**Background**
Parks departments and groundscare contractors want to mow and collect leaves and clippings with one machine and no driver. The product is a battery-driven, satellite-guided autonomous mower that tows a brush sweeper with a collecting hopper. About 200 a year are planned. It is a mid-priced professional machine: cost matters, but a day lost to a breakdown costs the user more.

**Goals**
- Mow at least 600 mm wide, at heights from 55 to 90 mm set without tools.
- Sweep at least 850 mm wide; the brush can be set 50 mm clear of the ground for transport, with hand tools.
- Collect 150 litres or 50 kg, and empty it behind the machine in 45 s without handling.
- Work at 1 m/s, all day on 8 degree slopes and briefly on dry 15 degree ramps with a full hopper.
- Run 4 hours sweeping or 2 hours mowing on a charge.
- Turn round in a space 3.5 m wide.
- Leave no ruts in damp turf.
- While sweeping, let the sweeper follow the ground by 12 degrees of pitch and 5 degrees of roll each way.
- Let the sweeper come off for mowing alone.

**Constraints**
- Ready to travel, it fits a transport bay 2.8 m long, 1.5 m wide and 1.1 m high, and weighs under 210 kg empty.
- It uses the buyers' 48 V class chargers.
- It carries two satellite antennas with 5/8-11 UNC mounts, at least 550 mm apart.
- It works outdoors in rain and dust, to IP54.
- It stops before it touches a person standing in its way. Blades are at rest within 1 s of a stop command.
- Users can replace wear parts and the battery with ordinary tools.

## Design

## What the slopes and the hopper ask for

The mass budget is 168 kg, but the parts add up to nearer 189 kg, so I size the drive for 240 kg with 50 kg in the hopper. I assume 6% rolling resistance on turf; tyre radius is 165 mm.

- 8 degrees: (328 + 140) N × 0.165 m / 2 = 39 N m per side, continuous, without the brush's drag.
- 15 degrees: (609 + 136) N × 0.165 m / 2 = 61 N m per side, briefly.

Each side gets a 400 W gearmotor of 40:1, rated at 45 N m with a 100 N m peak. Top speed is 75 rpm, or 1.3 m/s. The 3.2 N m spring brake holds 128 N m at the wheel.

## Turning with a sweeper close behind

| Choice | Taken | Alternative | Why it loses |
|---|---|---|---|
| Steering | Two driven sides, four casters | Steered front axle | With 0.85 m wheelbase and 40 degrees of lock, the tail needs a circle over 4 m; the limit is 3.5 m |
| Sweeper | In line with the mower, on casters | Trailer on fixed wheels, free to fold | The brush housing stands 150 mm behind the tyres and 500 mm out, so it hits them before 20 degrees of fold |
| Drive tyres | Two per side | One per side | About 280 N per tyre becomes 550 N on damp turf |
| Cutting | Two staggered 360 mm blades | One 600 mm blade | At the same tip speed and brake torque it takes about 1.5 s to stop; the limit is 1 s |
| Tipping | Two 1500 N actuators | One | It gives 154 N m; a full hopper needs about 225 N m |

The machine pivots about its drive axle. The gate's corner is 1.51 m away, which gives a 3.0 m circle.

## A coupling that pitches and rolls but does not yaw

A sweeper on casters has no sideways grip, so the coupling must steer it. A ball end in the middle carries it and allows pitch and roll. Two outer pins, 484 mm apart, run in upright slots and hold it in line. Stop plates end the pitch at 15 degrees.

Two M20 nuts on the ball end's shank set the nose height. They move the bristle tips from 7 mm into the ground to 70 mm above it. The slots pay for this: the further the nose is from its middle setting, the less roll remains. They therefore reach 58 mm above the ball's centre, and the outer forks are 32 mm wide to let the eyes lean. With the tips 10 mm above the ground that allows 11 degrees of roll; the ball end's head then takes 2 × (9 cos 11° + 23 sin 11°) = 26.4 mm of its own 27 mm fork.

## Wheels, axles and casters

Each drive shaft runs in two 6205 bearings in its own housing, so the reducer carries torque only. If the outer tyre alone takes a side's 550 N, doubled for a bump, the shaft sees 1100 N × 205 mm = 226 N m at the start of the hub's keyway. That is about 180 MPa in C45, which yields near 305 MPa when normalised; fatigue at the keyway's notch has yet to be worked out.

Long M10 bolts clamp both wheels through a welded spacer. A sleeve round each bolt carries the preload: 25 kN / 267 mm² = 94 MPa, against about 115 MPa for 6061 beside a weld.

The front caster arms are 30 mm tube with a 2.5 mm wall. I allow 900 N for a hard bump on one wheel. With that wheel swung outward, 900 N × 239 mm / 2330 mm³ = 92 MPa, where S355 yields at 355 MPa. The rear swivels are short enough to pass under the hopper.

## Cutting height that gives way to bumps

A parallelogram carries the deck. Its actuator has 1500 N on a 102 mm lever, 153 N m; the deck needs 17 kg × 9.81 × 0.135 m = 23 N m. The blades cut from 49 to 105 mm. The actuator's pin sits in slots that give it 48 mm of travel, so the rollers can lift the deck from any setting.

Each blade sits directly on a 500 W motor. The outlets throw towards the belly pan and tyres.

## From brush to heap

The 370 mm brush turns at 375 rpm. Its 400 W gearmotor hangs under the left rail and drives it through a 2:1 toothed belt; in line with the brush it would stand 190 mm outside the frame. The leaves go up a raked hood into the hopper.

The hopper tips 70 degrees about its lower rear edge. The actuators' lever starts at 103 mm, so they give 308 N m at the start, where the load is greatest. Tie rods from frame to gate open the gate as the hopper rises, with no third actuator.

## Materials and processes for 200 a year

Laser cutting, folding, sawing and welding need no costly tools. Only the hood, the belt guard and the caster forks justify forming tools.

| Pieces | Material | Process | What it asks of the shape |
|---|---|---|---|
| Chassis rails and cross tubes | S235, 40 mm | Sawn, welded | Liners where bolts cross |
| Sweeper, hopper and gate frames | S355, 30 and 20 mm | Sawn, welded | Straight members, few mitres |
| Drive plates, lugs, forks | S355 | Laser; forks pressed | Flat blanks, one bend radius |
| Deck | S355 top, S235 skirts | Laser, rolled, welded | Round bowls |
| Floor, console, hopper tub, brush housing | Aluminium 5052 | Laser, folded | Open folds |
| Drive shafts and wheel hubs | C45 | Turned | Seats from one axis |
| Axle housings | Aluminium 6061 | Turned | Both seats in one chucking |
| Hood, belt guard | ABS | Vacuum formed | Draft, no undercuts |
| Blades | Wear steel, 450 HB | Laser, folded, ground | Flat edge, turned-up sail |
| Pivot blocks, rollers | Acetal | Sawn or turned | Steel sleeves take the block bolts' preload |

Motors, actuators, wheels, bearings, battery, sensors and the radio remote control are bought.

## Power, cables and stopping

The 51.2 V, 40 Ah battery feeds five drivers through a 125 A fuse, an isolator and two contactors; the peak is 114 A. Stop button, front safety edge and scanner all trip one safety relay. The drivers then brake blades and wheels before the contactors open.

The scanner's roof ends at the foot of the safety edge, 40 mm behind its nose, so a wall or a leg meets the edge before the roof, even when the edge is pressed in; a round roof of 210 mm would stand 5 mm ahead of it. The roof hangs from two rear posts, as front ones of even 10 mm would cast blind strips about 0.16 m wide at 1 m, where a leg can hide. The posts are 14 mm thick: 100 N on the roof's front edge gives 100 N × 98 mm / 2 / 269 mm³ = 18 MPa.

Cables from the console and the nose run under the floor through grommets. One keyed cable goes to the sweeper. Its socket lies flush in the console, so the hood lifts past it once the plug is out.

## Assembly and service

1. Weld and coat the frames.
2. Fit gearmotors, axles, wheels and deck.
3. Screw down the floor; add electrics, console, battery and nose.
4. Fit front casters, hood and arch.
5. Build the sweeper separately, then couple it with three pins and one plug.

Four rubber latches free the hood. Two straps hold the battery, and two screws each blade. Levers behind the belly pan release the brakes for pushing.

## Check against the brief

| Target | Verdict |
|---|---|
| Mow 600 mm, 55 to 90 mm high | Met: 710 mm straight ahead, 49 to 105 mm |
| Sweep 850 mm, lift 50 mm | Met: 960 mm, 70 mm |
| 150 litres | To be tested: 189 litres to the lid, but the front wall is low and may limit the fill |
| 50 kg, emptied in 45 s | Met by calculation: 308 against 225 N m; raised in 200 mm / 6 mm/s = 33 s. Lowering takes as long again. Whether wet leaves slide out unaided is to be tested |
| 1 m/s, 8 degrees | Missed with the brush at its rated load, which drags by 9 N m / 0.185 m = 49 N, or 4 N m per side. Straight up that makes 43 of 45 N m, but on a diagonal climb the heavy tail pulls downhill and brings one side to about 48 N m. It needs stronger gearmotors, or proof of a lighter brush load. Grip is to be tested, as it needs a friction coefficient near 0.46 |
| 15 degree ramp | Torque met: 61 of 100 N m peak; grip to be tested, as it needs a friction coefficient near 0.66 |
| 4 h and 2 h | 2048 Wh gives 4.1 h at 500 W and 2.3 h at 900 W; both draws to be tested. Two added scanners at the front one's 10 W cut sweeping to 2048 Wh / 520 W = 3.9 h. It needs a 45 Ah battery: 45 Ah × 51.2 V / 520 W = 4.4 h; its fit under the hood is to be checked, and a reserve for ageing added |
| Turn in 3.5 m | Met: 3.0 m |
| No ruts | To be tested |
| Pitch 12 degrees | Met: 15, and still 13 one way at the lowest brush setting |
| Roll 5 degrees | Met: 5.3 at the lowest brush setting, where the slots leave 23 mm above the pins: 23 mm / 247 mm = tan 5.3°. That spares about 1.5 mm for welding errors, so the eyes need a jig. Slots that end 9 mm lower would leave 3 degrees |
| Sweeper comes off | Missed as long as its nose must be propped, as it could drop on a foot. It needs a fold-down leg, whose place clear of coupling, cable and tyres has to be worked out |
| Transport bay | Met: 2540 × 1325 × 975 mm of 2800 × 1500 × 1100 mm |
| Under 210 kg | Estimated 168 to 189 kg; to be weighed |
| 48 V chargers | Met with a 51.2 V pack; charger settings to be checked |
| Antennas 550 mm apart | Met: 660 mm, on 5/8-11 UNC studs |
| IP54 | To be tested; the electric units are sealed, the hood is vented below |
| Stop for a person | Missed beside and behind the machine, where the tail swings out unwatched. Safety scanners must cover both and trip the relay; their places have to be worked out, and they raise the cost. Ahead, to be tested: the field reaches 1.5 m; a stop should take 0.7 m from 1 m/s, and 1.3 m/s × 0.2 s + (1.3 m/s)² / (2 × 1 m/s²) = 1.1 m from top speed |
| Blades at rest in 1 s | By calculation 0.006 kg m² × 314 rad/s / 3 N m = 0.6 s; to be tested |
| Ordinary tools | Met for blades, brush strips, battery and the brush housing's rubber skirt. Four screws in clinch nuts hold the skirt, as rivets would have to be drilled out |
| Mid-range cost | Not costed |

Weak spots I accept, must cure or still have to prove:
- Nothing watches the sweeper's tail.
- The safety edge only backs up the scanner: once it is touched, the machine still runs on for 0.7 m from 1 m/s. After backing, the front casters' tyres also stand 922 + 75 + 135 − 1110 = 22 mm ahead of it, until they have swung round. An edge that reaches past them has to be worked out.
- The blades' tip circles pass only 3 mm apart, so a bent blade can strike its neighbour. Sideways the circles overlap by only 13 mm, so left bends with a radius under 2.6 m leave an uncut strip, which more stagger widens: at 2.6 m the blades' paths lie √(500² + 2775²) − √(390² + 2425²) = 363.5 mm apart, a tip circle's full width. They must be staggered further and set closer together sideways, which lengthens the deck; how far has to be worked out, and whether the right roller then still clears the front caster.
- With a full hopper, an estimated 80 N stays on the front casters when starting up 15 degrees. The drivers therefore limit starts to 0.5 m/s². Backing down, the spring brakes could stop it at (2 × 128 N m / 0.165 m − 609 N) / 240 kg = 3.9 m/s² and lift them. The drivers therefore slow it at 1 m/s² before the brakes close, which takes 1.3 s from top speed; the contactors open after 1.5 s. The extra 0.5 m/s² takes about 240 kg × 0.5 m/s² × 0.4 m / 0.85 m = 56 N off them. A power failure closes the brakes at once, so there the casters could still lift: brakes that close gently must be found. Both stops are then to be tested.
- The belly pan clears the ground by 93 mm, the tipping actuators' hangers by 127 mm.

The scanners beside and behind with their 45 Ah battery, the blades' wider stagger, the gentler brakes, the stronger gearmotors (unless a lighter brush load is proven), the longer safety edge and the parking leg are not in the model below yet. I hold its release until all of them are.

design.py (build123d, millimetres) builds the pieces and their assembly, and ends with product, the parts list, where each made piece names the folder of its shop programs. Part 1 of 6:

FILE: design.py
"""Autonomous mower with a towed brush sweeper. X forward, Y left, origin on the ground under the drive axle."""

from functools import cache
from math import acos, asin, atan2, cos, degrees, dist, hypot, pi, radians, sin, tan

from build123d import *


def polar(length, angle, start=(0, 0)):
    return start[0] + length * cos(radians(angle)), start[1] + length * sin(radians(angle))


def slope(a, b):
    return degrees(atan2(b[1] - a[1], b[0] - a[0]))


def ring(diameter, count, first=45, centre=(0, 0)):
    return [polar(diameter / 2, first + k * 360 / count, centre) for k in range(count)]


def grid(xs, ys):
    return [(x, y) for x in xs for y in ys]


def twin(*values):
    """Each value on the right (-) and on the left (+)."""
    return [s * v for v in values for s in SIDES]


SIDES = (-1, 1)
CLEAR = {3: 3.4, 4: 4.5, 5: 5.5, 6: 6.6, 8: 9, 10: 11, 12: 12.5, 20: 21}
LINER = {6: 10.2, 8: 12.2, 10: 15.2}  # holes for the welded liners that keep a bolt from crushing a tube
CLINCH_HOLE = {4: 5.4, 5: 6.4}  # for self-clinching nuts
FIT, SHAFT_FIT, END_FLOAT = 0.02, 0.012, 0.3  # a bearing seat's interference or play, that of a drive shaft; end float of a pair of bearings
PILOT, RIVET_HOLE = 3.8, 4.2  # for 4.8 tapping screws and 4 mm blind rivets
EDGE_BREAK = 0.3  # on the cut edges that a hand meets, where a piece is too large to be tumbled
BIG, MID, SMALL, WALL = 40, 30, 20, 1.5  # square tubes of chassis, sweeper frame and hopper

# Chassis
RAIL_Y, RAIL_Z, RAIL_REAR, RAIL_FRONT = 200, 290, -192, 1040
RAIL_TOP, RAIL_BOTTOM, RAIL_OUT = RAIL_Z + BIG / 2, RAIL_Z - BIG / 2, RAIL_Y + BIG / 2
REAR_X, REAR_Z, REAR_LENGTH = RAIL_REAR + BIG / 2, RAIL_TOP + BIG / 2, 530
DRIVE_TUBE_X, DRIVE_PLATE_Y, DRIVE_PLATE_T, CROSS_WALL = 95, 273, 8, 2
GUSSET_T, GUSSET_REACH, GUSSET_DROP = 4, 125, 53
PAN_SCREW_Y = twin(240)
PAN_DRAINS, DRAIN_D = grid(twin(48), (-250, 0, 250)), 10
OUTRIGGER_LENGTH = 135
FLOOR_T, HAT_T = 3, 2
FLOOR_Z = RAIL_TOP + FLOOR_T
FLOOR_SCREW_X, NOSE_SCREW_X = (-120, 60, 500, 790), (880, 1020)
CONSOLE_PORTS, REAR_PORTS, DECK_PORTS, FRONT_PORT = grid([-90], twin(120)), grid([45], twin(152)), [(445, -152), (545, 150)], (800, 0)
FLOOR_PORTS = [*CONSOLE_PORTS, *REAR_PORTS, *DECK_PORTS, FRONT_PORT]
NOSE_PORT, PORT_D = (872, 0), 40
BUMPER_X, BUMPER_Z, BUMPER_LENGTH, BUMPER_STUDS = RAIL_FRONT + MID / 2, RAIL_TOP - MID / 2, 740, (-300, 0, 300)
SONAR_X, SONAR_Y, SONAR_Z = 1070, twin(40), 338
NOSE_LIP_W, NOSE_SETBACK = 130, 12

# Drive wheels
TYRE_D, TYRE_W, TYRE_Y, TREAD_BLOCKS = 330, 165, (397, 579), 30
DISC_OFFSET = 10  # the discs of a twin face each other
DISC_Y = (TYRE_Y[0] + DISC_OFFSET, TYRE_Y[1] - DISC_OFFSET)
AXLE_Z = TYRE_D / 2
AXLE_Y = DRIVE_PLATE_Y + DRIVE_PLATE_T  # sizes along the axle count outward from this face
WHEEL_BOLTS, WHEEL_PILOT, DISC_T = ring(100, 4), 60, 4  # 4 x M10 on PCD 100
GEAR_BOLTS = ring(100, 4)  # 90 frame reducer, 4 x M8
AXLE_BOLTS, HEAD_ROOM = ring(100, 4, 0), 15  # the housing's own 4 x M8, and the holes that let an M8 head pass
AXLE_BEARINGS, HOUSING_LENGTH, HUB_START, HUB_END = (4, 57), 84, 87, 131
HUB_FACE = DISC_Y[0] - DISC_T / 2 - AXLE_Y
HUB_KEY, GEAR_KEY = (8, 7, 32, 109), (6, 6, 28, -19)  # DIN 6885: width, height, length, middle
SPACER_T, HUB_WASHER_T, HUB_KEYWAY = 8, 6, 15.8
RELEASE_X, RELEASE_Z, RELEASE_LENGTH = -50, -230, 150  # the brake's hand release

# Casters
CASTER_D, CASTER_W, TRAIL = 270, 100, 75
CASTER_Z, FORK_TOP, FORK_T, FORK_W, FORK_R = CASTER_D / 2, 290, 5, 130, 10
FRONT_SWIVEL, REAR_SWIVEL = (922, 388), (-1040, 466)
SLEEVE_D, SLEEVE_Z = 50, FORK_TOP + 4
FRONT_STACK, REAR_STACK, SLEEVE_MOUTH = 100, 46, 24  # over both bearings; room for the plug
CASTER_HUB, CASTER_PLATE_T = 76, 6
ARM_WALL, ARM_PAD_T = 2.5, 4
ARM_ROOT, ARM_TIP = (RAIL_OUT + ARM_PAD_T, RAIL_Z), (FRONT_SWIVEL[1], 355)  # y, z
SWIVEL_SEAT, SWIVEL_BEARING_W = 42 - FIT, 12  # 42 N7 for the 6004

# Mowing deck and its lift
BLADES, BLADE_LENGTH, BLADE_Z = [(500, -175), (390, 175)], 360, 108
DECK_R, DECK_T, DECK_TOP, SKIRT_T, SKIRT_HEIGHT = 197, 2, 180, 1.5, 85
SKIRT_MOUTH = degrees(acos(dist(*BLADES) / 2 / DECK_R)) + 0.02
OUTLETS, OUTLET_HEIGHT = [(135, 180), (150, 195)], 50  # the blades turn anticlockwise and throw between these angles at belly pan and tyres
RIB_OFFSET, RIB_HEIGHT = 62, 30  # two ribs run under both bowls and across the waist
WASH_PORTS = [(x + 60 * s, y + 125 * s) for s, (x, y) in zip(SIDES, BLADES)]
ROLLER_AHEAD, ROLLER_Z, ROLLER_D, ROLLER_W = 125, 125, 100, 59
ROLLER_Y = BLADES[1][1] + DECK_R
LINK_T, LINK_REACH, LINK_DROP, LIFT_Z = 8, 135, 40, RAIL_BOTTOM - 15
ROCK_X, ROCK_ARM_Y, ROCK_LENGTH = 165, 180, 440
PIN_Z, LINK_ANGLE = LIFT_Z - LINK_DROP, slope((0, LINK_DROP), (LINK_REACH, 0))
DECK_LUG_Y, LUG_T, EAR_Y = 173.5, 3, 12.5  # ears of 4 mm stand to both sides of an actuator's eye
LEVER, LEVER_ANGLE, LEVER_T, LEVER_GAP, LIFT_Y = 105, 103.5, 4, 38, 150
LIFT_RANGE = 2 * (LEVER_ANGLE - 90) - 0.5
FLOAT, LIFT_PIN = 48, 50  # the actuator's pin runs in slots of this travel, so the rollers lift the deck from any cut to the top
LIFT_TIP = polar(LEVER, LEVER_ANGLE, (ROCK_X, LIFT_Z))
LIFT_SHUT, LIFT_OUT = 155, 49  # actuator: pin to pin drawn in, and how far it is out
LIFT_FOOT = (LIFT_TIP[0] + LIFT_SHUT + LIFT_OUT, LIFT_TIP[1])
LIFT_SCREWS = (0, 24)  # ahead of the actuator's front pin
BLOCK_BOLTS, BLOCK_SLEEVE_D, WASHER_T = twin(24), 12, 1.6

# Hood: corners of its left side. With the hatch shut and the sweeper unplugged, it lifts straight up by its two pulls and goes off forward.
HOOD_T, HOOD_R, HOOD_GAP = 3.4, 8, 0.1
HEM = [(-33, 256, FLOOR_Z), (368, 312, FLOOR_Z), (430, 283, FLOOR_Z), (836, 270, FLOOR_Z)]
RIDGE = [(-21, 196, 514), (315, 238, 538), (824, 232, 496)]
HOOD_GUIDES = grid([-18], twin(243)) + grid([766], twin(257))  # cones that centre the hem
LATCH_X, AERIAL_X, AERIAL_Y = (115, 795), 802, 147
LATCH_RIVETS, KEEPER_RIVETS, TAB_RIVETS = grid(twin(16), [-30]), grid(twin(16), [64]), grid([-32], twin(12))
PULL_X, PULL_RISE, PULL, PULL_RIVETS = 268, 28, (90, 26, 14), grid(twin(39), [0])

# Console and hatch
CONSOLE_T, CONSOLE_W, CONSOLE_FRONT, CONSOLE_LEAN = 2, 460, -36, 17
CONSOLE_EDGE = (-123, 588)  # x, z of the upper rear edge
CONSOLE_TOP = CONSOLE_EDGE[1]
CONSOLE_KNEE = CONSOLE_TOP - (CONSOLE_EDGE[0] - RAIL_REAR + CONSOLE_T) / tan(radians(CONSOLE_LEAN))
CONSOLE_SCREW_Y, CONSOLE_FOOT_SCREWS = twin(65, 195), grid([-52], twin(160))
WINDOW_W, WINDOW_H, WINDOW_DEPTH, WINDOW_R = 286, 182, 34, 4
VESA_75 = grid(twin(37.5), twin(37.5))
HINGE, HINGE_Y, HATCH_W, HATCH_H = (-82, CONSOLE_TOP + 4), 110, 332, 191
WINDOW_FRONT = HINGE[0] - 18
KNUCKLE, KNUCKLE_GAP = 20, 0.3
KNUCKLE_D, INSERT_D = (8, 7), (5, 3)  # fixed and moving knuckle; case and shaft of the torque insert in them
STOP_AT = (-82, 197)
SOCKET_AT = (-200, 553)  # y, z of the sweeper's socket, which lies flush with the front wall so that the hood lifts past it
ISOLATOR_AT, CHARGE_AT, RESET_AT = (-198, -185), (-125, -218), (-70, -218)  # low on the left of the sloping face
ISOLATOR_D, ISOLATOR_FLANGE, ISOLATOR_SCREWS = 46, 5, grid([0], twin(32))

# Arch
ARCH_X, ARCH_Y, ARCH_TOP, ARCH_R, ARCH_D, ARCH_WALL = 402, 332, 838, 96, 32, 1.5
FOOT_D, SOCKET_HEIGHT, SOCKET_BOLT = 100, 132, 90
STAY_AT, STAY_FOOT_T, STAY_R, STAY_RISE, STAY_KNEE = (-86, 256), 4, 64, 14, 258
STAY_Z, STAY_SPLAY, STAY_SPAN = FLOOR_Z + STAY_FOOT_T, slope(STAY_AT, (ARCH_X, ARCH_Y)), dist(STAY_AT, (ARCH_X, ARCH_Y))
STAY_PATH = [(0, 0), (0, STAY_KNEE), polar(480, STAY_RISE, (0, STAY_KNEE))]
ARCH_HEIGHT, LEAD_HOLE_Y = ARCH_TOP - FLOOR_Z, -175
ARCH_PATH = [(-ARCH_Y, 0), (-ARCH_Y, ARCH_HEIGHT), (ARCH_Y, ARCH_HEIGHT), (ARCH_Y, 0)]
STAY_BOLTS = grid([STAY_AT[0] - 42, STAY_AT[0] + 28], twin(246))
CLAMP_Z, CLAMP_H, CLAMP_W, CLAMP_X = 682, 80, 50, (-62, 26)
BAR_Z, BAR_T, ANTENNA_Y, POST_HEIGHT = ARCH_TOP + ARCH_D / 2, 5, 330, 62
STUD_D, STUD_PITCH, STUD_LENGTH = 25.4 * 5 / 8, 25.4 / 11, 18  # antenna mount 5/8-11 UNC
SADDLE_TOP, SADDLE_BOLT_Y, RECEIVER_SCREWS = 870, twin(110), grid([0], twin(30))

# Scanner
SCANNER_X, SCANNER_Z, ROOF_Z, ROOF = 1010, 385, 469, (120, 170)  # the roof ends at the safety edge's foot, and has no posts ahead of the scanner
ROOF_POSTS, SCANNER_SCREWS, PEDESTAL_RIVETS = grid([-38], twin(48)), grid([0], twin(28)), grid(twin(22), twin(82))

# Coupling: a threaded ball end in the middle carries the sweeper and lets it pitch and roll; two pins in upright slots keep it in line.
# Two nuts on the ball end's shank set the brush's height, from 7 into the ground to 70 above it
HITCH, PITCH_LIMIT, ROLL_LIMIT, HITCH_DOWN, HITCH_UP = (-270, 250), 15, 11, 25, 85  # this roll leaves 5 degrees at the lowest setting
HITCH_GAP, BALL_GAP, HITCH_LUG_T, HITCH_EYE_T, HITCH_EYE_W, HITCH_STOP_H = 32, 27, 6, 10, 60, 60  # the eyes lean in their forks as the sweeper rolls
HITCH_PIN_D, HITCH_PIN_LENGTH, BALL_PIN_LENGTH, HITCH_PIN_TAIL = 20, 55, 50, 8.5  # ISO 2341 B; the tail runs from the cross hole to the end
HITCH_Y = RAIL_OUT + HITCH_LUG_T + HITCH_GAP / 2
HITCH_STOP_X = (HITCH_EYE_W + HITCH_STOP_H * sin(radians(PITCH_LIMIT))) / 2 / cos(radians(PITCH_LIMIT))
HITCH_THREAD, SPINDLE_NUT = (34, 175), 10  # M20, from and to, above the ball
BRACKET_T, BRACKET_W, BRACKET_NOSE = 5, 86, 20
BRACKET_Z = HITCH_THREAD[0] + 2 + SPINDLE_NUT + HITCH_DOWN

# Sweeper frame
FRAME_Y, FRAME_Z, FRAME_REAR, POST_X = 518, 331, -1405, -725
FRAME_IN, FRAME_OUT = FRAME_Y - MID / 2, FRAME_Y + MID / 2
FRAME_TOP, FRAME_BOTTOM = FRAME_Z + MID / 2, FRAME_Z - MID / 2
HEAD_Z, WAIST_Z = 675, 464
RAKE, RAKE_TOP, RAKE_LENGTH = 48, (-625, 700), 470
DRAW_AT = polar(RAKE_LENGTH - 20, -RAKE, RAKE_TOP)
BRACE_X, BRACE_ANGLE = -888, 60
CROSS_X = (-985, -865)
SPLITTER_Y, SPLITTER_RIVETS = 300, twin(34)
HOUSING_BOLTS = [(-690, HEAD_Z - 7), (-600, WAIST_Z), (-500, WAIST_Z)]
SHIM_T = 3  # the brush housing goes in with this gap on each side, which shims then fill
HOUSING_Y = FRAME_IN - SHIM_T

# Brush
BRUSH, BRUSH_D, BRUSH_W, CORE = (-508, 195), 370, 960, 40
DRUM, DRUM_R, CHEEK_T = (-490, 243), 175, 3
COVER_SCREWS = ring(276, 6, 40, DRUM)
BEARING_BOLTS = ring(90, 2, 10, BRUSH)  # UCFL204
CHUTE_X, CHUTE_TOP = -708, 686
CHUTE_FLOOR = [(CHUTE_X, 575), (-606, 415), (-606, 372)]
CHUTE_LIP, CHUTE_LIP_W = (-745, 600), 896  # it reaches over the tub's front wall, just outside that wall's swing
DEFLECTOR_X, DEFLECTOR_ANGLE = -618, 30
STRIP_SCREWS, CORE_BOLT, CORE_WALL, TUFTS = twin(130, 390), 455, 3, 30
BELT_PITCH, PULLEY_TEETH, BELT_CENTRES, BELT_Y = 5, (24, 48), 259.3, 552  # HTD 700-5M-15
BELT_ANGLE, PULLEY_W, PULLEY_HUB = 168, 22, 10
PULLEY_END, PULLEY_SCREW_Z = PULLEY_W / 2 + PULLEY_HUB, (PULLEY_W + PULLEY_HUB) / 2
BRUSH_MOTOR = polar(BELT_CENTRES, BELT_ANGLE, BRUSH)
MOTOR_PLATE_T, GUARD_Y, GUARD_POSTS = 4, 580, (110, 205)

# Hopper and gate, in their own frame: u forward from the gate's rear face, w up from the underside
TIP, TIP_LOCAL, HOPPER_TILT, TIP_RANGE = (-1368, FRAME_TOP + 15), (34, 24), 4, 70
HOPPER = Pos(TIP[0], 0, TIP[1]) * Rot(0, -HOPPER_TILT, 0) * Pos(-TIP_LOCAL[0], 0, -TIP_LOCAL[1])
HOPPER_Y, HOPPER_H, HOPPER_POSTS, PANEL_T = 466, 350, (TIP_LOCAL[0], 690), 1.5
HOPPER_IN, UPPER_W, LOWER_W = HOPPER_Y - SMALL / 2, HOPPER_H - SMALL / 2, SMALL / 2
SIDE_START, SIDE_END = HOPPER_POSTS[0] + SMALL / 2, HOPPER_POSTS[1] - SMALL / 2
BEARER_U, BEARER_WALL, LOWER_WALL, SILL_W = (170, 538), 2, 2.5, 170
SIDE_RIVET_U, FLOOR_RIVET_Y = (100, 362, 624), (-380, 0, 380)
LID_FRONT, LID_SCREW_U, LID_SCREW_Y = 745, (56, 270, 520), (165, 215)  # y along the rear and the front edge
FLAP_W, FLAP_LENGTH, FLAP_ANGLE, FLAP_ROOT = 530, 44, 34, (LID_FRONT + 4, 0)
GATE_Y, GATE_ARM, GATE_PIVOT_U, GATE_TIE_U, GATE_BRACE_W = 490, 365, 162, 313, 120
GATE_RIVET_Y, GATE_RIVET_W, GATE_RIVET_U = (-410, 0, 410), (70, 280), SMALL / 2
GATE_BUSH, GATE_PLAY = 25, 0.2
PANEL_Y, PANEL_W = GATE_Y - SMALL / 2 - GATE_PLAY, (SMALL + GATE_PLAY, HOPPER_H - SMALL - GATE_PLAY)
TIE_Y, TIE_FOOT, ROD_END_NECK = 547, (-1180, FRAME_Z), 28
RAM_Y, RAM_LOCAL, RAM_SHUT, RAM_ANGLE = 185, (BEARER_U[0] + 41, -4), 305, 140
HANGER_Y, RAM_EAR_Y = 225, twin(RAM_Y - EAR_Y, RAM_Y + EAR_Y)
HANGER_HORN, HANGER_LAP = 10, 25  # beside each cross tube, and up its sides


def on_hopper(u, w):
    p = (HOPPER * Pos(u, 0, w)).position
    return p.X, p.Z


GATE_PIVOT, TIE_HEAD, RAM_HEAD = on_hopper(GATE_PIVOT_U, UPPER_W), on_hopper(GATE_TIE_U, UPPER_W), on_hopper(*RAM_LOCAL)
RAM_FOOT = polar(-RAM_SHUT - 1, RAM_ANGLE, RAM_HEAD)
TIE_LENGTH, TIE_ANGLE = dist(TIE_FOOT, TIE_HEAD), slope(TIE_FOOT, TIE_HEAD)
REMOTE = HOPPER * Pos(575, -125, HOPPER_H + PANEL_T)
REMOTE_SIZE, REMOTE_TURN = (315, 152, 44), 14

# Electrics on the floor: length, width, height, and where they stand
BATTERY, BATTERY_X, STRAP_X = (360, 230, 170), 178, (95, 265)
POST_Y, POST_TOP, POST_NUT, POST_RIVETS = BATTERY[1] / 2 + 1, BATTERY[2] + 2.3, 17, grid([17], twin(12))
DRIVER, DRIVER_AT = (110, 64, 34), grid([275, 575], twin(226)) + [(700, -226)]
CONVERTER, CONVERTER_AT = (90, 64, 32), [(700, 226)]
CONTACTOR, CONTACTOR_AT = (66, 44, 58), [(470, 30), (470, 90)]
FUSE, FUSE_AT = (80, 28, 26), [(470, 145)]
RELAY, RELAY_AT = (110, 35, 95), [(480, -108)]
BUSBAR, BUSBAR_AT = (86, 50, 36), [(470, -60)]
PRECHARGE, PRECHARGE_AT = (66, 30, 30), [(470, -13)]
MODULES = [(DRIVER, DRIVER_AT), (CONVERTER, CONVERTER_AT), (CONTACTOR, CONTACTOR_AT), (FUSE, FUSE_AT), (RELAY, RELAY_AT), (BUSBAR, BUSBAR_AT), (PRECHARGE, PRECHARGE_AT)]
MODULE_SCREWS = [(x + dx, y) for size, places in MODULES for x, y in places for dx in twin(size[0] / 2 - 6)]
STOP_RIVETS = grid([BATTERY_X + dx for dx in twin(BATTERY[0] / 2 + 16)], twin(60))
BOX, BOX_X, BOX_T, BOX_Z = (150, 270, 70), 690, 2, FLOOR_Z + 15
BOX_MOUNTS, GLAND_Y, GLAND_Z = grid(twin(58), twin(118)), twin(16, 48, 80, 112), 35
BOARD, BOARD_Y, BOARD_HOLES = (120, 100), -55, grid(twin(55), twin(45))
COMPUTER, COMPUTER_Y = (100, 90, 40), 58


# ---------------------------------------------------------------- features, used inside BuildPart


def outline(points, r=0, plane=Plane.XY):
    with BuildSketch(plane) as shape:
        with BuildLine():
            Polyline(*points, close=True)
        make_face()
        if r:
            fillet(shape.vertices(), r)
    return shape.sketch


def plate(points, t, r=0, plane=Plane.XY, mode=Mode.ADD):
    """A polygon with corner radius r, t thick about its plane."""
    extrude(outline(points, r, plane), t / 2, both=True, mode=mode)


def corners(x0, x1, y0, y1):
    return [(x0, y0), (x1, y0), (x1, y1), (x0, y1)]


def mirrored(half):
    return [(x, -y) for x, y in half] + half[::-1]


def holes(points, d, plane=Plane.XY, reach=1500):
    """Holes square to the plane, which reach to both sides of it."""
    with Locations(*[plane.location * Pos(x, y) for x, y in points]):
        Cylinder(d / 2, 2 * reach, mode=Mode.SUBTRACT)


def barrel(d, z0, z1, at=((0, 0),), mode=Mode.ADD):
    with Locations(*[(x, y, (z0 + z1) / 2) for x, y in at]):
        Cylinder(d / 2, abs(z1 - z0), mode=mode)


def block(length, width, z0, z1, r=0, mode=Mode.ADD):
    plate(corners(*twin(length / 2), *twin(width / 2)), abs(z1 - z0), r, Plane.XY.offset((z0 + z1) / 2), mode)


def hexagon(flats, z0, z1, mode=Mode.ADD):
    plate(ring(flats / cos(pi / 6), 6, 0), abs(z1 - z0), 0, Plane.XY.offset((z0 + z1) / 2), mode)


def turned(profile, mode=Mode.ADD):
    """A profile of (radius, z) revolved about Z."""
    revolve(outline(profile, plane=Plane.XZ), Axis.Z, mode=mode)


def fold(path, t, width, plane=Plane.XZ, radii=None):
    """Sheet folded along a path, with the metal on the path's left. Inside radii are 1.5 t unless given."""
    ways = [slope(a, b) for a, b in zip(path, path[1:])]
    turns = [0, *((b - a + 180) % 360 - 180 for a, b in zip(ways, ways[1:])), 0]
    other = [polar(t / cos(radians(turn / 2)), way + turn / 2 + 90, p) for p, way, turn in zip(path, ways[:1] + ways, turns)]
    with BuildSketch(plane) as section:
        with BuildLine():
            Polyline(*path, *other[::-1], close=True)
        make_face()
        for k, r in enumerate(radii or [1.5 * t] * (len(path) - 2), 1):
            for point, outside in ((path[k], turns[k] > 0), (other[k], turns[k] < 0)):
                fillet(section.vertices().sort_by_distance((*point, 0))[0], r + t * outside)
    extrude(section.sketch, width / 2, both=True)


def tube(size, x0, x1, start=0, end=0, wall=WALL):
    """Square tube along X. A mitre moves the cut's upper edge toward +X."""
    plate(corners(*twin(size / 2), *twin(size / 2)), 3000, 2 * wall, Plane.YZ)
    plate(corners(*twin(size / 2 - wall), *twin(size / 2 - wall)), 3000, wall, Plane.YZ, Mode.SUBTRACT)
    a, b = size * tan(radians(start)), size * tan(radians(end))
    plate([(x0 - a, -size), (x1 - b, -size), (x1 + b, size), (x0 + a, size)], 2 * size, 0, Plane.XZ, Mode.INTERSECT)


def wall_holes(xs, d, plane, size):
    """Holes through the one wall of a tube that the plane's normal points to."""
    holes(grid(xs, [0]), d, plane.offset(size / 2), 3)


def keyway(key, shaft_d):
    width, height, length, middle = key
    with BuildSketch(Plane.YZ.offset(shaft_d / 2)) as slot:
        with Locations((0, middle)):
            SlotOverall(length, width, rotation=90)
    extrude(slot.sketch, -key_depth(key), mode=Mode.SUBTRACT)


def key_depth(key):
    return key[1] / 2 + 0.5


def link(length, d0, d1, t):
    """A flat link along X with round ends of d0 and d1."""
    lean = 90 - degrees(asin((d0 - d1) / 2 / length))
    a, b = polar(d0 / 2, lean), polar(d1 / 2, lean, (length, 0))
    with BuildSketch() as shape:
        with BuildLine():
            Line(b, a)
            ThreePointArc(a, (-d0 / 2, 0), (a[0], -a[1]))
            Line((a[0], -a[1]), (b[0], -b[1]))
            ThreePointArc((b[0], -b[1]), (length + d1 / 2, 0), b)
        make_face()
    extrude(shape.sketch, t / 2, both=True)


def about(origin, points):
    return [(x - origin[0], y - origin[1]) for x, y in points]


# ---------------------------------------------------------------- places


def upright(at, y=0, angle=0):
    """Stands a piece's XY plane in the side view, at (x, z)."""
    return Pos(at[0], y, at[1]) * Rot(90, 0, 0) * Rot(0, 0, angle)


def laid(at, y=0, angle=0):
    """Points a piece's X up by angle in the side view."""
    return Pos(at[0], y, at[1]) * Rot(0, -angle, 0)


def across(at, angle=0):
    """Points a piece's X to the left."""
    return laid(at, 0, angle) * Rot(0, 0, 90)


def outward(at, y):
    """A right and a left place, with Z pointing out."""
    return [Pos(at[0], s * y, at[1]) * Rot(-90 * s, 0, 0) for s in SIDES]


def inward(at, y):
    return [p * FLIP for p in outward(at, y)]


def each(places, points=((0, 0),), z=0, turn=Location()):
    """A pattern of points at height z, on every one of the places."""
    return [p * Pos(x, y, z) * turn for p in places for x, y in points]


def level(points, z, turn=Location()):
    return each([Location()], points, z, turn)


def facet(a, b, c):
    """The plane through three corners of the hood, facing out."""
    normal = (Vector(b) - Vector(a)).cross(Vector(c) - Vector(a))
    return Plane(a, z_dir=normal if normal.dot(Vector(a) - Vector(300, 0, 400)) > 0 else -normal)


def on_hem(k, s, x):
    """A place on the lower edge of the hood's flank k on side s, with X pointing out."""
    a, b = HEM[2 * k], HEM[2 * k + 1]
    heading = slope(a, b)
    return Pos(x, s * (a[1] + (x - a[0]) * tan(radians(heading))), FLOOR_Z) * Rot(0, 0, s * (heading + 90))


def on_flank(k, s, x):
    """The same place with Y up the flank and Z pointing out."""
    return on_hem(k, s, x) * Rot(0, -FLANK_LEAN[k], 0) * Plane.YZ.location


FLIP, FORWARD, BACKWARD = Rot(180, 0, 0), Rot(0, 90, 0), Rot(0, -90, 0)
FLANKS = [facet(HEM[0], HEM[1], RIDGE[1]), facet(HEM[2], HEM[3], RIDGE[1])]
FLANK_LEAN = [degrees(asin(f.z_dir.Z)) for f in FLANKS]
TABS = [on_hem(k, s, x) for k, x in enumerate(LATCH_X) for s in SIDES]
LATCHES = [on_flank(k, s, x) for k, x in enumerate(LATCH_X) for s in SIDES]
PULLS = [on_flank(0, s, PULL_X) * Pos(0, PULL_RISE) for s in SIDES]
HOOD_FALL = slope(RIDGE[1][::2], RIDGE[2][::2])
AERIALS = [laid((AERIAL_X, RIDGE[1][2] + (AERIAL_X - RIDGE[1][0]) * tan(radians(HOOD_FALL))), y, HOOD_FALL) for y in twin(AERIAL_Y)]
AXLES = outward((0, AXLE_Z), AXLE_Y)
WHEELS = outward((0, AXLE_Z), TYRE_Y[0]) + inward((0, AXLE_Z), TYRE_Y[1])
DISCS = [p for y in DISC_Y for p in outward((0, AXLE_Z), y)]
FRONT_STEMS, REAR_STEMS = (level(grid([x], twin(y)), SLEEVE_Z) for x, y in (FRONT_SWIVEL, REAR_SWIVEL))
STEMS = FRONT_STEMS + REAR_STEMS
STEM_TOPS = each(FRONT_STEMS, z=FRONT_STACK) + each(REAR_STEMS, z=REAR_STACK)
CASTERS = [p for x, y in (FRONT_SWIVEL, REAR_SWIVEL) for p in outward((x - TRAIL, CASTER_Z), y)]
SCREEN = Plane((CONSOLE_EDGE[0], 0, CONSOLE_TOP), (0, -1, 0), (-cos(radians(CONSOLE_LEAN)), 0, sin(radians(CONSOLE_LEAN))))
SCREEN_MIDDLE = SCREEN.location * Pos(0, -96, -WINDOW_DEPTH)
HINGES = inward(HINGE, HINGE_Y)
CLAMPS = [Pos(ARCH_X, s * ARCH_Y, CLAMP_Z) * Rot(0, 0, s * STAY_SPLAY) for s in SIDES]
STAY_SOCKET = laid((STAY_PATH[2][0] - STAY_SPAN, STAY_Z + STAY_PATH[2][1] - CLAMP_Z), 0, STAY_RISE)
SCANNER, CONTROL_BOX = [Pos(SCANNER_X, 0, 0)], [Pos(BOX_X, 0, BOX_Z)]
BATTERY_POSTS = [Pos(x, s * POST_Y, FLOOR_Z) * Rot(0, 0, 90 * s) for x in STRAP_X for s in SIDES]
BOARD_PLACE = each(CONTROL_BOX, [(0, BOARD_Y)])
SPINDLES = level(BLADES, DECK_TOP)
DECK_WAIST = [Pos(*BLADES[0], DECK_TOP - DECK_T) * Rot(0, 0, slope(*BLADES)) * Pos(dist(*BLADES) / 2, 0)]
ROTOR = upright(BRUSH, 0, 25)
STRIPS = [ROTOR * Rot(0, 0, 90 * k) * Pos(CORE / 2, 0, 0) for k in range(4)]
BRUSH_BEARINGS = [p * Rot(0, 0, -10 * s) for s, p in zip(SIDES, outward(BRUSH, HOUSING_Y))]
BRUSH_DRIVE = [outward(BRUSH_MOTOR, FRAME_OUT)[1] * Rot(0, 0, -BELT_ANGLE)]
BELT_LINE = [outward(BRUSH, 0)[1] * Rot(0, 0, -BELT_ANGLE)]
TIES = [laid(TIE_FOOT, y, TIE_ANGLE - 90) for y in twin(TIE_Y)]
TIE_ENDS = each(TIES, turn=FLIP) + each(TIES, z=TIE_LENGTH)
RAMS = [laid(RAM_FOOT, y, RAM_ANGLE - 90) * Rot(0, 0, 180) for y in twin(RAM_Y)]
ROCK_BLOCKS = level(grid([ROCK_X], twin(RAIL_Y)), LIFT_Z)
DECK_PINS = outward((ROCK_X + LINK_REACH, PIN_Z), DECK_LUG_Y + LUG_T / 2) + outward((ARCH_X + LINK_REACH, PIN_Z), 0)[1:]
LINK_PIN = outward((ARCH_X, LIFT_Z), 0)[1:]
ROLLERS = [outward((x + ROLLER_AHEAD, ROLLER_Z), ROLLER_Y + 4)[k] for k, (x, _) in enumerate(BLADES)]
GLANDS = each(CONTROL_BOX, grid([-BOX[0] / 2], GLAND_Y), GLAND_Z, BACKWARD)
PANEL_PORTS = [Pos(*STOP_AT, CONSOLE_TOP), *each([SCREEN.location], [RESET_AT, CHARGE_AT]), Pos(CONSOLE_FRONT, *SOCKET_AT) * FORWARD]
ISOLATOR = each([SCREEN.location], [ISOLATOR_AT])
SPLITTER = [Pos(CROSS_X[1] + MID / 2, SPLITTER_Y, FRAME_Z) * Plane.YZ.location]
SONARS = level(grid([SONAR_X], SONAR_Y), SONAR_Z, FORWARD)
POSTS, RECEIVER = level(grid([ARCH_X], twin(ANTENNA_Y)), BAR_Z + BAR_T), [Pos(ARCH_X, 0, SADDLE_TOP)]
HITCH_PINS, BALL_PIN = outward(HITCH, HITCH_Y + HITCH_GAP / 2 + HITCH_LUG_T), [upright(HITCH, -BALL_GAP / 2 - HITCH_LUG_T)]
HITCH_SPINDLE = [laid(HITCH)]
RESTS, TIP_BLOCKS = level(grid(CROSS_X[1:], twin(HOPPER_Y)), FRAME_TOP), [laid(TIP, y) for y in twin(FRAME_Y)]
PULLEYS = [BRUSH_DRIVE[0] * Pos(0, 0, BELT_Y - FRAME_OUT), ROTOR * FLIP * Pos(0, 0, BELT_Y)]
GATE_BUSHES = outward(GATE_PIVOT, HOPPER_Y + SMALL / 2)
GATE_RIVETS = [*level(grid([GATE_RIVET_U], GATE_RIVET_Y), PANEL_W[0] + PANEL_T), *level(grid([GATE_RIVET_U], GATE_RIVET_Y), PANEL_W[1] - PANEL_T, FLIP),
               *[p for w in GATE_RIVET_W for p in inward((GATE_RIVET_U, w), PANEL_Y - PANEL_T)]]
RAKES, GATE_ARMS = [laid(RAKE_TOP, y, -RAKE) for y in twin(FRAME_Y)], [HOPPER * laid((0, UPPER_W), y) for y in twin(GATE_Y)]
HEADS = [laid((POST_X, HEAD_Z), y) for y in twin(FRAME_Y)]
LIFT_RAM, LIFT_EYE = [laid(LIFT_FOOT, LIFT_Y, 90) * Rot(0, 0, 180)], [upright(LIFT_TIP, LIFT_Y)]


# ---------------------------------------------------------------- chassis


@cache
def make_rail():
    with BuildPart() as rail:
        tube(BIG, RAIL_REAR, RAIL_FRONT)
        wall_holes(FLOOR_SCREW_X + NOSE_SCREW_X, PILOT, Plane.XY, BIG)
        holes([(ROCK_X + dx, 0) for dx in BLOCK_BOLTS], LINER[6])
    return rail.part


def make_liner(bolt, length):
    return make_sleeve(LINER[bolt] - 0.2, bolt + 1, length)


def make_rail_liner():
    return make_liner(6, BIG)


def make_stay_liner():
    return make_liner(8, BIG)


def make_frame_liner():
    return make_liner(6, MID)


def make_gate_liner():
    return make_liner(8, SMALL)


def make_tie_liner():
    return make_liner(10, MID)


def make_rear_tube():
    with BuildPart() as rear:
        tube(BIG, *twin(REAR_LENGTH / 2), wall=CROSS_WALL)
        wall_holes(CONSOLE_SCREW_Y, PILOT, Plane.XZ, -BIG)
    return rear.part


@cache
def make_drive_tube():
    with BuildPart() as cross:
        tube(BIG, *twin(DRIVE_PLATE_Y), wall=CROSS_WALL)
        wall_holes(PAN_SCREW_Y, PILOT, Plane.XZ, BIG)
    return cross.part


@cache
def make_chassis_rung():
    with BuildPart() as rung:
        tube(BIG, *twin(RAIL_Y - BIG / 2))
    return rung.part


@cache
def make_outrigger():
    with BuildPart() as outrigger:
        tube(BIG, 0, OUTRIGGER_LENGTH)
        holes([(ARCH_Y - RAIL_OUT, 0)], 24)  # drains the arch and passes the receiver's lead
    return outrigger.part


@cache
def make_stay_bearer():
    with BuildPart() as bearer:
        tube(BIG, STAY_AT[0] - 58, STAY_AT[0] + 52)
        holes([(x, 0) for x, _ in STAY_BOLTS[::2]], LINER[8], Plane((0, STAY_BOLTS[1][1] - RAIL_Y - BIG, 0)))
    return bearer.part


@cache
def make_caster_arm():
    length, rise = dist(ARM_ROOT, ARM_TIP), slope(ARM_ROOT, ARM_TIP)
    with BuildPart() as arm:
        tube(MID, 0, length - SLEEVE_D / 2 / cos(radians(rise)) + 3, rise, rise, ARM_WALL)
        holes([(0, 0)], SLEEVE_D, Plane(Pos(length, 0, 0) * Rot(0, rise, 0)))  # coped to the sleeve
    return arm.part


@cache
def make_arm_pad():
    with BuildPart() as pad:  # leads the caster arm's load into the rail's upper and lower walls
        block(100, BIG - 2, *twin(ARM_PAD_T / 2), 6)
    return pad.part


def make_bumper_bar():
    with BuildPart() as bar:
        tube(MID, *twin(BUMPER_LENGTH / 2))
        holes(grid(BUMPER_STUDS, [0]), LINER[6], Plane.XZ)
    return bar.part


@cache
def make_drive_plate():
    half, top = DRIVE_TUBE_X + BIG / 2, RAIL_BOTTOM - AXLE_Z
    with BuildPart() as side:
        plate([(-half, top), (-half, -20), (-65, -70), (65, -70), (half, -20), (half, top)], DRIVE_PLATE_T, 4)
        holes([(0, 0)], 52.3)  # centres the reducer's spigot
        holes(GEAR_BOLTS, CLEAR[8])
        holes(AXLE_BOLTS, 8)  # tapped M8
    return side.part


@cache
def make_drive_gusset():
    middle = RAIL_Z - BIG - AXLE_Z
    with BuildPart() as gusset:  # lies on the drive tube's side and props the drive plate
        plate([(0, middle + 12), (0, -GUSSET_DROP), (15, -GUSSET_DROP), (GUSSET_REACH, middle - 12), (GUSSET_REACH, middle + 12)], GUSSET_T, 2)
    return gusset.part


def make_belly_pan():
    half, top = DRIVE_TUBE_X + BIG / 2, RAIL_BOTTOM - AXLE_Z
    with BuildPart() as pan:
        fold([(half, top - 5), (half, -20), (65, -70), (-65, -70), (-half, -20), (-half, top - 5)], PANEL_T, 2 * AXLE_Y)
        holes(grid(PAN_SCREW_Y, [top - BIG / 2]), CLEAR[5], Plane.YZ)
        holes(PAN_DRAINS, DRAIN_D)
        for y in twin(AXLE_Y + RELEASE_Z):  # ways for the brake levers
            plate(corners(y - 24, y + 24, -6, 6), 10, 5, Plane.YZ.offset(-half), Mode.SUBTRACT)
    return pan.part


@cache
def make_hitch_lug():
    face, top, low = RAIL_REAR - HITCH[0], RAIL_TOP - HITCH[1], -HITCH_STOP_H / 2 - 3
    with BuildPart() as lug:  # hangs under the rear tube
        plate([(-5, 19), (-5, -19), (HITCH_STOP_X, low), (face - 5, low), (face + BIG - 2, top - 15), (face + BIG - 2, top), (face + 2, top), (HITCH_STOP_X, -low), (25, 21)], HITCH_LUG_T, 2)
        Cylinder(20, HITCH_LUG_T)
        holes([(0, 0)], HITCH_PIN_D + 0.3)
    return lug.part


@cache
def make_hitch_stop():
    with BuildPart() as stop:  # spaces two lugs; the hitch eye meets its upper or lower edge at the ends of the pitch range
        block(HITCH_STOP_H, HITCH_GAP, 0, HITCH_LUG_T)
    return stop.part


@cache
def make_arch_foot():
    with BuildPart() as foot:
        barrel(FOOT_D, 0, FLOOR_T)
        holes([(0, 0)], 24)
    return foot.part


@cache
def make_arch_socket():
    with BuildPart() as socket:
        turned(corners(16.5, 22.5, 0, SOCKET_HEIGHT))
        holes([(0, SOCKET_BOLT)], CLEAR[8], Plane.YZ)
    return socket.part


def make_floor():
    edge = [(REAR_X + BIG / 2 + 1, RAIL_Y + 1.5 * BIG), *[p[:2] for p in HEM]]
    with BuildPart() as floor:
        plate(mirrored(edge), FLOOR_T, 5)
        holes(grid([ARCH_X], twin(ARCH_Y)), FOOT_D + 4)
        holes(grid(FLOOR_SCREW_X, twin(RAIL_Y)), CLEAR[5])
        holes(grid([ROCK_X + dx for dx in BLOCK_BOLTS], twin(RAIL_Y)), 14)
        holes(FLOOR_PORTS, PORT_D)
        holes(STAY_BOLTS, CLEAR[8])
        plate(corners(ROCK_X - 42, ROCK_X + 72, LIFT_Y - 26, LIFT_Y + 26), 10, 3, mode=Mode.SUBTRACT)  # way for the lift levers
        holes([(p.position.X, p.position.Y) for p in each(TABS, TAB_RIVETS) + each(BATTERY_POSTS, POST_RIVETS)] + STOP_RIVETS + HOOD_GUIDES, RIVET_HOLE)
        holes(MODULE_SCREWS + about((-BOX_X, 0), BOX_MOUNTS), CLINCH_HOLE[4])
        holes(CONSOLE_FOOT_SCREWS, CLEAR[5])
        holes([(LIFT_FOOT[0] + dx, LIFT_Y) for dx in LIFT_SCREWS], CLEAR[6])
    return floor.part


def make_nose_plate():
    rear = HEM[3][0] + 4
    with BuildPart() as nose:
        fold([(rear - SONAR_X, 0), (0, 0), (0, 46)], FLOOR_T, NOSE_LIP_W)
        plate(mirrored(about((SONAR_X, 0), [(rear, 216), (945, 216), (1030, 330), (SONAR_X - NOSE_SETBACK, 330)])), FLOOR_T, 5, Plane.XY.offset(FLOOR_T / 2))
        holes(about((SONAR_X, 0), grid(NOSE_SCREW_X, twin(RAIL_Y))), CLEAR[5])
        holes(about((SONAR_X, 0), [NOSE_PORT]), PORT_D)
        holes(about((SONAR_X - SCANNER_X, 0), PEDESTAL_RIVETS), RIVET_HOLE)
        holes(about((SONAR_X - SCANNER_X, 0), SCANNER_SCREWS), 12)  # a driver reaches the scanner's screws
        holes(grid(SONAR_Y, [SONAR_Z - RAIL_TOP]), 18.5, Plane.YZ, 10)
    return nose.part


@cache
def make_latch_tab(k):
    lean = FLANK_LEAN[k]
    knee = (FLOOR_T * tan(radians(lean)), -FLOOR_T)
    with BuildPart() as tab:
        fold([polar(38, lean - 90, knee), knee, (-42, -FLOOR_T)], FLOOR_T, 48)
        holes(TAB_RIVETS, RIVET_HOLE)
        holes(LATCH_RIVETS, RIVET_HOLE, Plane(Rot(0, -lean, 0) * Plane.YZ.location), 10)
    return tab.part


def make_rear_latch_tab():
    return make_latch_tab(0)


def make_front_latch_tab():
    return make_latch_tab(1)


# ---------------------------------------------------------------- drive axles


@cache
def make_axle_housing():
    seat, end = AXLE_BEARINGS[1] + 15 + END_FLOAT, HOUSING_LENGTH
    with BuildPart() as housing:  # 52 H7 for two 6205, 47 H8 for the seal
        turned([(27, 0), (61, 0), (61.5, 0.5), (61.5, 9.5), (61, 10), (35, 10), (33, 12), (33, end - 1), (32, end), (24.3, end), (23.5, end - 0.8), (23.5, seat), (26, seat), (26, 1)])
        holes(AXLE_BOLTS, CLEAR[8])
        holes(GEAR_BOLTS, HEAD_ROOM)
    return housing.part


@cache
def make_drive_shaft():
    first, second, end, seat = *AXLE_BEARINGS, HUB_END - 1, (25 + SHAFT_FIT) / 2
    with BuildPart() as shaft:  # 25 m5 under the bearings
        turned([(0, -36), (9, -36), (10, -35), (10, first - 1), (11.5, first - 1), (seat, first), (seat, first + 15), (15.5, first + 15), (15.5, second), (seat, second), (seat, second + 14), (12.5, second + 15), (12.5, end - 1), (11.5, end), (0, end)])
        barrel(10, end - 30, end, mode=Mode.SUBTRACT)  # tapped M10
        keyway(HUB_KEY, 25)
        keyway(GEAR_KEY, 20)
    return shaft.part


@cache
def make_seal_sleeve():
    length = HUB_START - AXLE_BEARINGS[1] - 15
    with BuildPart() as sleeve:
        turned([(13, 0), (15.5, 0), (16, 1), (16, length - 1), (15.5, length), (12.52, length), (12.52, 0.5)])
    return sleeve.part


@cache
def make_wheel_hub():
    face, end, pilot = HUB_FACE - HUB_START, HUB_END - HUB_START, WHEEL_PILOT / 2 - 0.05
    with BuildPart() as hub:
        turned([(13.5, 0), (21, 0), (22, 1), (22, face - 12), (24, face - 10), (59.5, face - 10), (60, face - 9.5), (60, face - 0.5), (59.5, face), (pilot, face), (pilot, end - 1), (pilot - 1, end), (12.52, end), (12.52, 1)])
        holes(WHEEL_BOLTS, 10)  # tapped M10
        holes(AXLE_BOLTS, HEAD_ROOM)  # a driver reaches the screws of housing and gear motor
        plate(corners(0, HUB_KEYWAY, *twin(HUB_KEY[0] / 2)), 200, mode=Mode.SUBTRACT)  # keyway DIN 6885
    return hub.part


@cache
def make_hub_washer():
    with BuildPart() as washer:
        barrel(36, 0, HUB_WASHER_T)
        holes([(0, 0)], 10.5)
    return washer.part


@cache
def make_spacer_flange():
    with BuildPart() as flange:
        barrel(128, 0, SPACER_T)
        holes([(0, 0)], WHEEL_PILOT + 0.3)
        holes(WHEEL_BOLTS, CLEAR[10])
    return flange.part


@cache
def make_sleeve(outside, bore, length):
    with BuildPart() as sleeve:
        turned(corners(bore / 2, outside / 2, 0, length))
    return sleeve.part


def make_spacer_tube():
    return make_sleeve(WHEEL_PILOT, 50, DISC_Y[1] - DISC_Y[0])


def make_spacer_sleeve():
    return make_sleeve(22, 12, DISC_Y[1] - DISC_Y[0] - DISC_T - 2 * SPACER_T)  # carries a wheel bolt's preload from flange to flange


# ---------------------------------------------------------------- casters


@cache
def make_caster_fork():
    half, drop = FORK_W / 2, CASTER_Z - FORK_TOP
    with BuildPart() as fork:
        fold([(half, drop - 30), (half, 0), (-half, 0), (-half, drop - 30)], FORK_T, 240, Plane.YZ, [FORK_R] * 2)
        with BuildSketch(Plane.XZ) as leg:
            Polygon((-45, 10), (-45, -24), (-TRAIL - 22, drop - 20), (-TRAIL + 28, drop - 20), (45, -36), (45, 10), align=None)
            fillet(leg.vertices().group_by(Axis.Y)[0], 18)
            fillet(leg.vertices().sort_by_distance((45, -36, 0))[0], 30)
        extrude(amount=FORK_W, both=True, mode=Mode.INTERSECT)
        holes([(0, 0)], 20.2)
        holes([(-TRAIL, drop)], CLEAR[12], Plane.XZ)
    return fork.part


@cache
def make_stem(stack):
    collar, r = FORK_TOP - SLEEVE_Z, (20 - FIT) / 2
    with BuildPart() as stem:  # 20 g6 for two 6004, which the end washer holds with their spacer
        turned([(0, collar - 7), (9.5, collar - 7), (10, collar - 6.5), (10, collar), (13, collar), (13, 0), (r, 0), (r, stack - 1), (r - 1, stack), (0, stack)])
        barrel(8, stack - 22, stack, mode=Mode.SUBTRACT)  # tapped M8
    return stem.part


def make_front_stem():
    return make_stem(FRONT_STACK)


def make_rear_stem():
    return make_stem(REAR_STACK)


@cache
def make_swivel_sleeve(stack, top, bore):
    r, seat, low, high = SLEEVE_D / 2, bore / 2, SWIVEL_BEARING_W, stack - SWIVEL_BEARING_W - END_FLOAT
    with BuildPart() as sleeve:  # both seats are bored to size after welding
        turned([(21.5, 0), (r - 0.5, 0), (r, 0.5), (r, top - 0.5), (r - 0.5, top), (21.5, top), (seat, top - 21.5 + seat), (seat, high), (19, high), (19, low), (seat, low), (seat, 21.5 - seat)])
    return sleeve.part


def make_front_sleeve(bore=SWIVEL_SEAT):
    return make_swivel_sleeve(FRONT_STACK, FRONT_STACK + SLEEVE_MOUTH, bore)


def make_rear_sleeve(bore=SWIVEL_SEAT):
    return make_swivel_sleeve(REAR_STACK, REAR_STACK, bore)


def make_front_stem_spacer():
    return make_sleeve(25, 21, FRONT_STACK - 24)


def make_rear_stem_spacer():
    return make_sleeve(25, 21, REAR_STACK - 24)


def make_caster_spacer():
    return make_sleeve(18, 13, (FORK_W - CASTER_HUB) / 2 - FORK_T)


def make_hub_spacer():
    return make_sleeve(18, 13, CASTER_HUB - 20)


# ---------------------------------------------------------------- mowing deck


def make_deck_top():
    with BuildPart() as top:
        barrel(2 * DECK_R, -DECK_T, 0, about(BLADES[0], BLADES))
        for centre in about(BLADES[0], BLADES):
            holes([centre], 70.5)
            holes(ring(100, 4, 45, centre), CLEAR[6])
        holes(about(BLADES[0], WASH_PORTS), CLEAR[12])
    return top.part


def skirt_outlet(k):
    """Where the outlet of bowl k starts and ends, counted from the way to the other bowl."""
    return [(angle - slope(BLADES[k], BLADES[1 - k])) % 360 for angle in OUTLETS[k]]


def make_deck_skirt(k):
    with BuildPart() as skirt:
        for start, end, top, mode in ((SKIRT_MOUTH, 360 - SKIRT_MOUTH, 0, Mode.ADD), (*skirt_outlet(k), OUTLET_HEIGHT - SKIRT_HEIGHT, Mode.SUBTRACT)):
            revolve(outline(corners(DECK_R - SKIRT_T, DECK_R, -SKIRT_HEIGHT, top), plane=Plane(Rot(0, 0, start) * Plane.XZ.location)), Axis.Z, end - start, mode=mode)
    return skirt.part


def make_right_deck_skirt():
    return make_deck_skirt(0)


def make_left_deck_skirt():
    return make_deck_skirt(1)


@cache
def make_deck_rib():
    half = dist(*BLADES) / 2 + ((DECK_R - SKIRT_T) ** 2 - (RIB_OFFSET + LUG_T / 2) ** 2) ** 0.5 - 0.1
    with BuildPart() as rib:  # from skirt to skirt
        plate(corners(-half, half, -RIB_HEIGHT, 0), LUG_T)
    return rib.part


@cache
def make_roller_arm():
    with BuildPart() as arm:
        plate([(-ROLLER_AHEAD - 25, -15), (18, -18), (18, 22), (-ROLLER_AHEAD + 50, 52), (-ROLLER_AHEAD - 25, 52)], 4, 8)
        holes([(0, 0)], 10.2)
    return arm.part


@cache
def make_roller_gusset():
    with BuildPart() as gusset:  # between skirt and roller arm
        plate(corners(45, ROLLER_AHEAD - 20, DECK_R - 45, DECK_R), LUG_T)
        holes([(0, 0)], 2 * DECK_R)
    return gusset.part


@cache
def make_roller():
    r, w = ROLLER_D / 2, ROLLER_W
    with BuildPart() as roller:
        turned(corners(6.15, r, 0, w))
        fillet(roller.edges().filter_by(GeomType.CIRCLE).group_by(SortBy.RADIUS)[-1], 18)
    return roller.part


@cache
def make_deck_lug():
    with BuildPart() as lug:
        plate([(-16, DECK_TOP - PIN_Z), (50, DECK_TOP - PIN_Z), (50, DECK_TOP - PIN_Z + 8), (10, 14), (-16, 14)], LUG_T, 3)
        holes([(0, 0)], 8.2)
    return lug.part


def make_link_lug():
    with BuildPart() as lug:
        plate(corners(-14, 14, 0, RAIL_BOTTOM - LIFT_Z), LUG_T)
        Cylinder(14, LUG_T)
        holes([(0, 0)], 8.2)
    return lug.part


def make_front_link():
    length = hypot(LINK_REACH, LINK_DROP)
    with BuildPart() as bar:
        link(length, 26, 26, LINK_T)
        holes([(0, 0), (length, 0)], 10.3)
    return bar.part


def make_rock_shaft():
    with BuildPart() as shaft:
        Cylinder(8, ROCK_LENGTH)
    return shaft.part


@cache
def make_rock_arm():
    length = hypot(LINK_REACH, LINK_DROP)
    with BuildPart() as arm:
        link(length, 28, 26, LINK_T)
        holes([(0, 0)], 16.2)
        holes([(length, 0)], 10.3)
    return arm.part

@cache
def make_lift_lever():
    x, z = polar(LEVER, LEVER_ANGLE)
    with BuildPart() as lever:  # the deck's weight holds the slot's rear end against the pin
        plate([(-14, -16), (14, -16), (x + FLOAT + 12, z + 10), (x - 12, z + 10)], LEVER_T, 9)
        holes([(0, 0)], 16.2)
        with BuildSketch():
            with Locations((x + FLOAT / 2, z)):
                SlotOverall(FLOAT + 6, 6.3)
        extrude(amount=LEVER_T, both=True, mode=Mode.SUBTRACT)
    return lever.part


def make_lift_anchor():
    height = LIFT_FOOT[1] - FLOOR_Z
    with BuildPart() as anchor:  # from channel 30 x 55 x 4
        plate([(-15, 0), (15, 0), (15, 55), (11, 55), (11, 4), (-11, 4), (-11, 55), (-15, 55)], 44, 0, Plane.YZ.offset(12))
        holes([(0, height)], 6.2, Plane.XZ)
        holes(grid(LIFT_SCREWS, [0]), CLEAR[6])
    return anchor.part


@cache
def make_pivot_block():
    with BuildPart() as pivot:
        Box(70, MID, MID)
        holes([(0, 0)], 16.2, Plane.XZ)
        holes(grid(BLOCK_BOLTS, [0]), BLOCK_SLEEVE_D + 0.2)
    return pivot.part


def make_block_sleeve():
    return make_sleeve(BLOCK_SLEEVE_D, 7, MID)  # takes the bolt's preload off the plastic


BLADE_W, BLADE_T, BLADE_EDGE, BLADE_BEVEL, BLADE_SCREWS = 50, 3, 90, 30, grid(twin(19), [0])
SAIL, SAIL_W, SAIL_ANGLE = (100, 172), 24, 30  # turned up behind each edge, to lift the grass and blow the clippings out


@cache
def make_blade(ground=True):
    tip, half, root = BLADE_LENGTH / 2, BLADE_W / 2, BLADE_LENGTH / 2 - BLADE_EDGE
    run, knee = BLADE_T / tan(radians(BLADE_BEVEL)), (1 - half, 0)
    wing = [(tip, 8 - half), (tip, half), (root, half), (root, half - 8)]
    with BuildPart() as blade:
        plate(wing + [(-x, -y) for x, y in wing], BLADE_T, 0, Plane.XY.offset(BLADE_T / 2))
        for turn in (0, 180):
            fold([polar(SAIL_W, 180 - SAIL_ANGLE, knee), knee, (0, 0)], BLADE_T, SAIL[1] - SAIL[0], Plane(Rot(0, 0, turn) * Plane.YZ.offset(sum(SAIL) / 2).location), [3 * BLADE_T])
        for s in SIDES if ground else ():
            plate([(s * half, 0), (s * half, BLADE_T), (s * (half - run), BLADE_T)], BLADE_EDGE, 0, Plane.YZ.offset(s * (tip + root) / 2), Mode.SUBTRACT)
        holes([(0, 0)], 12.2)
        holes(BLADE_SCREWS, CLEAR[8])
    return blade.part
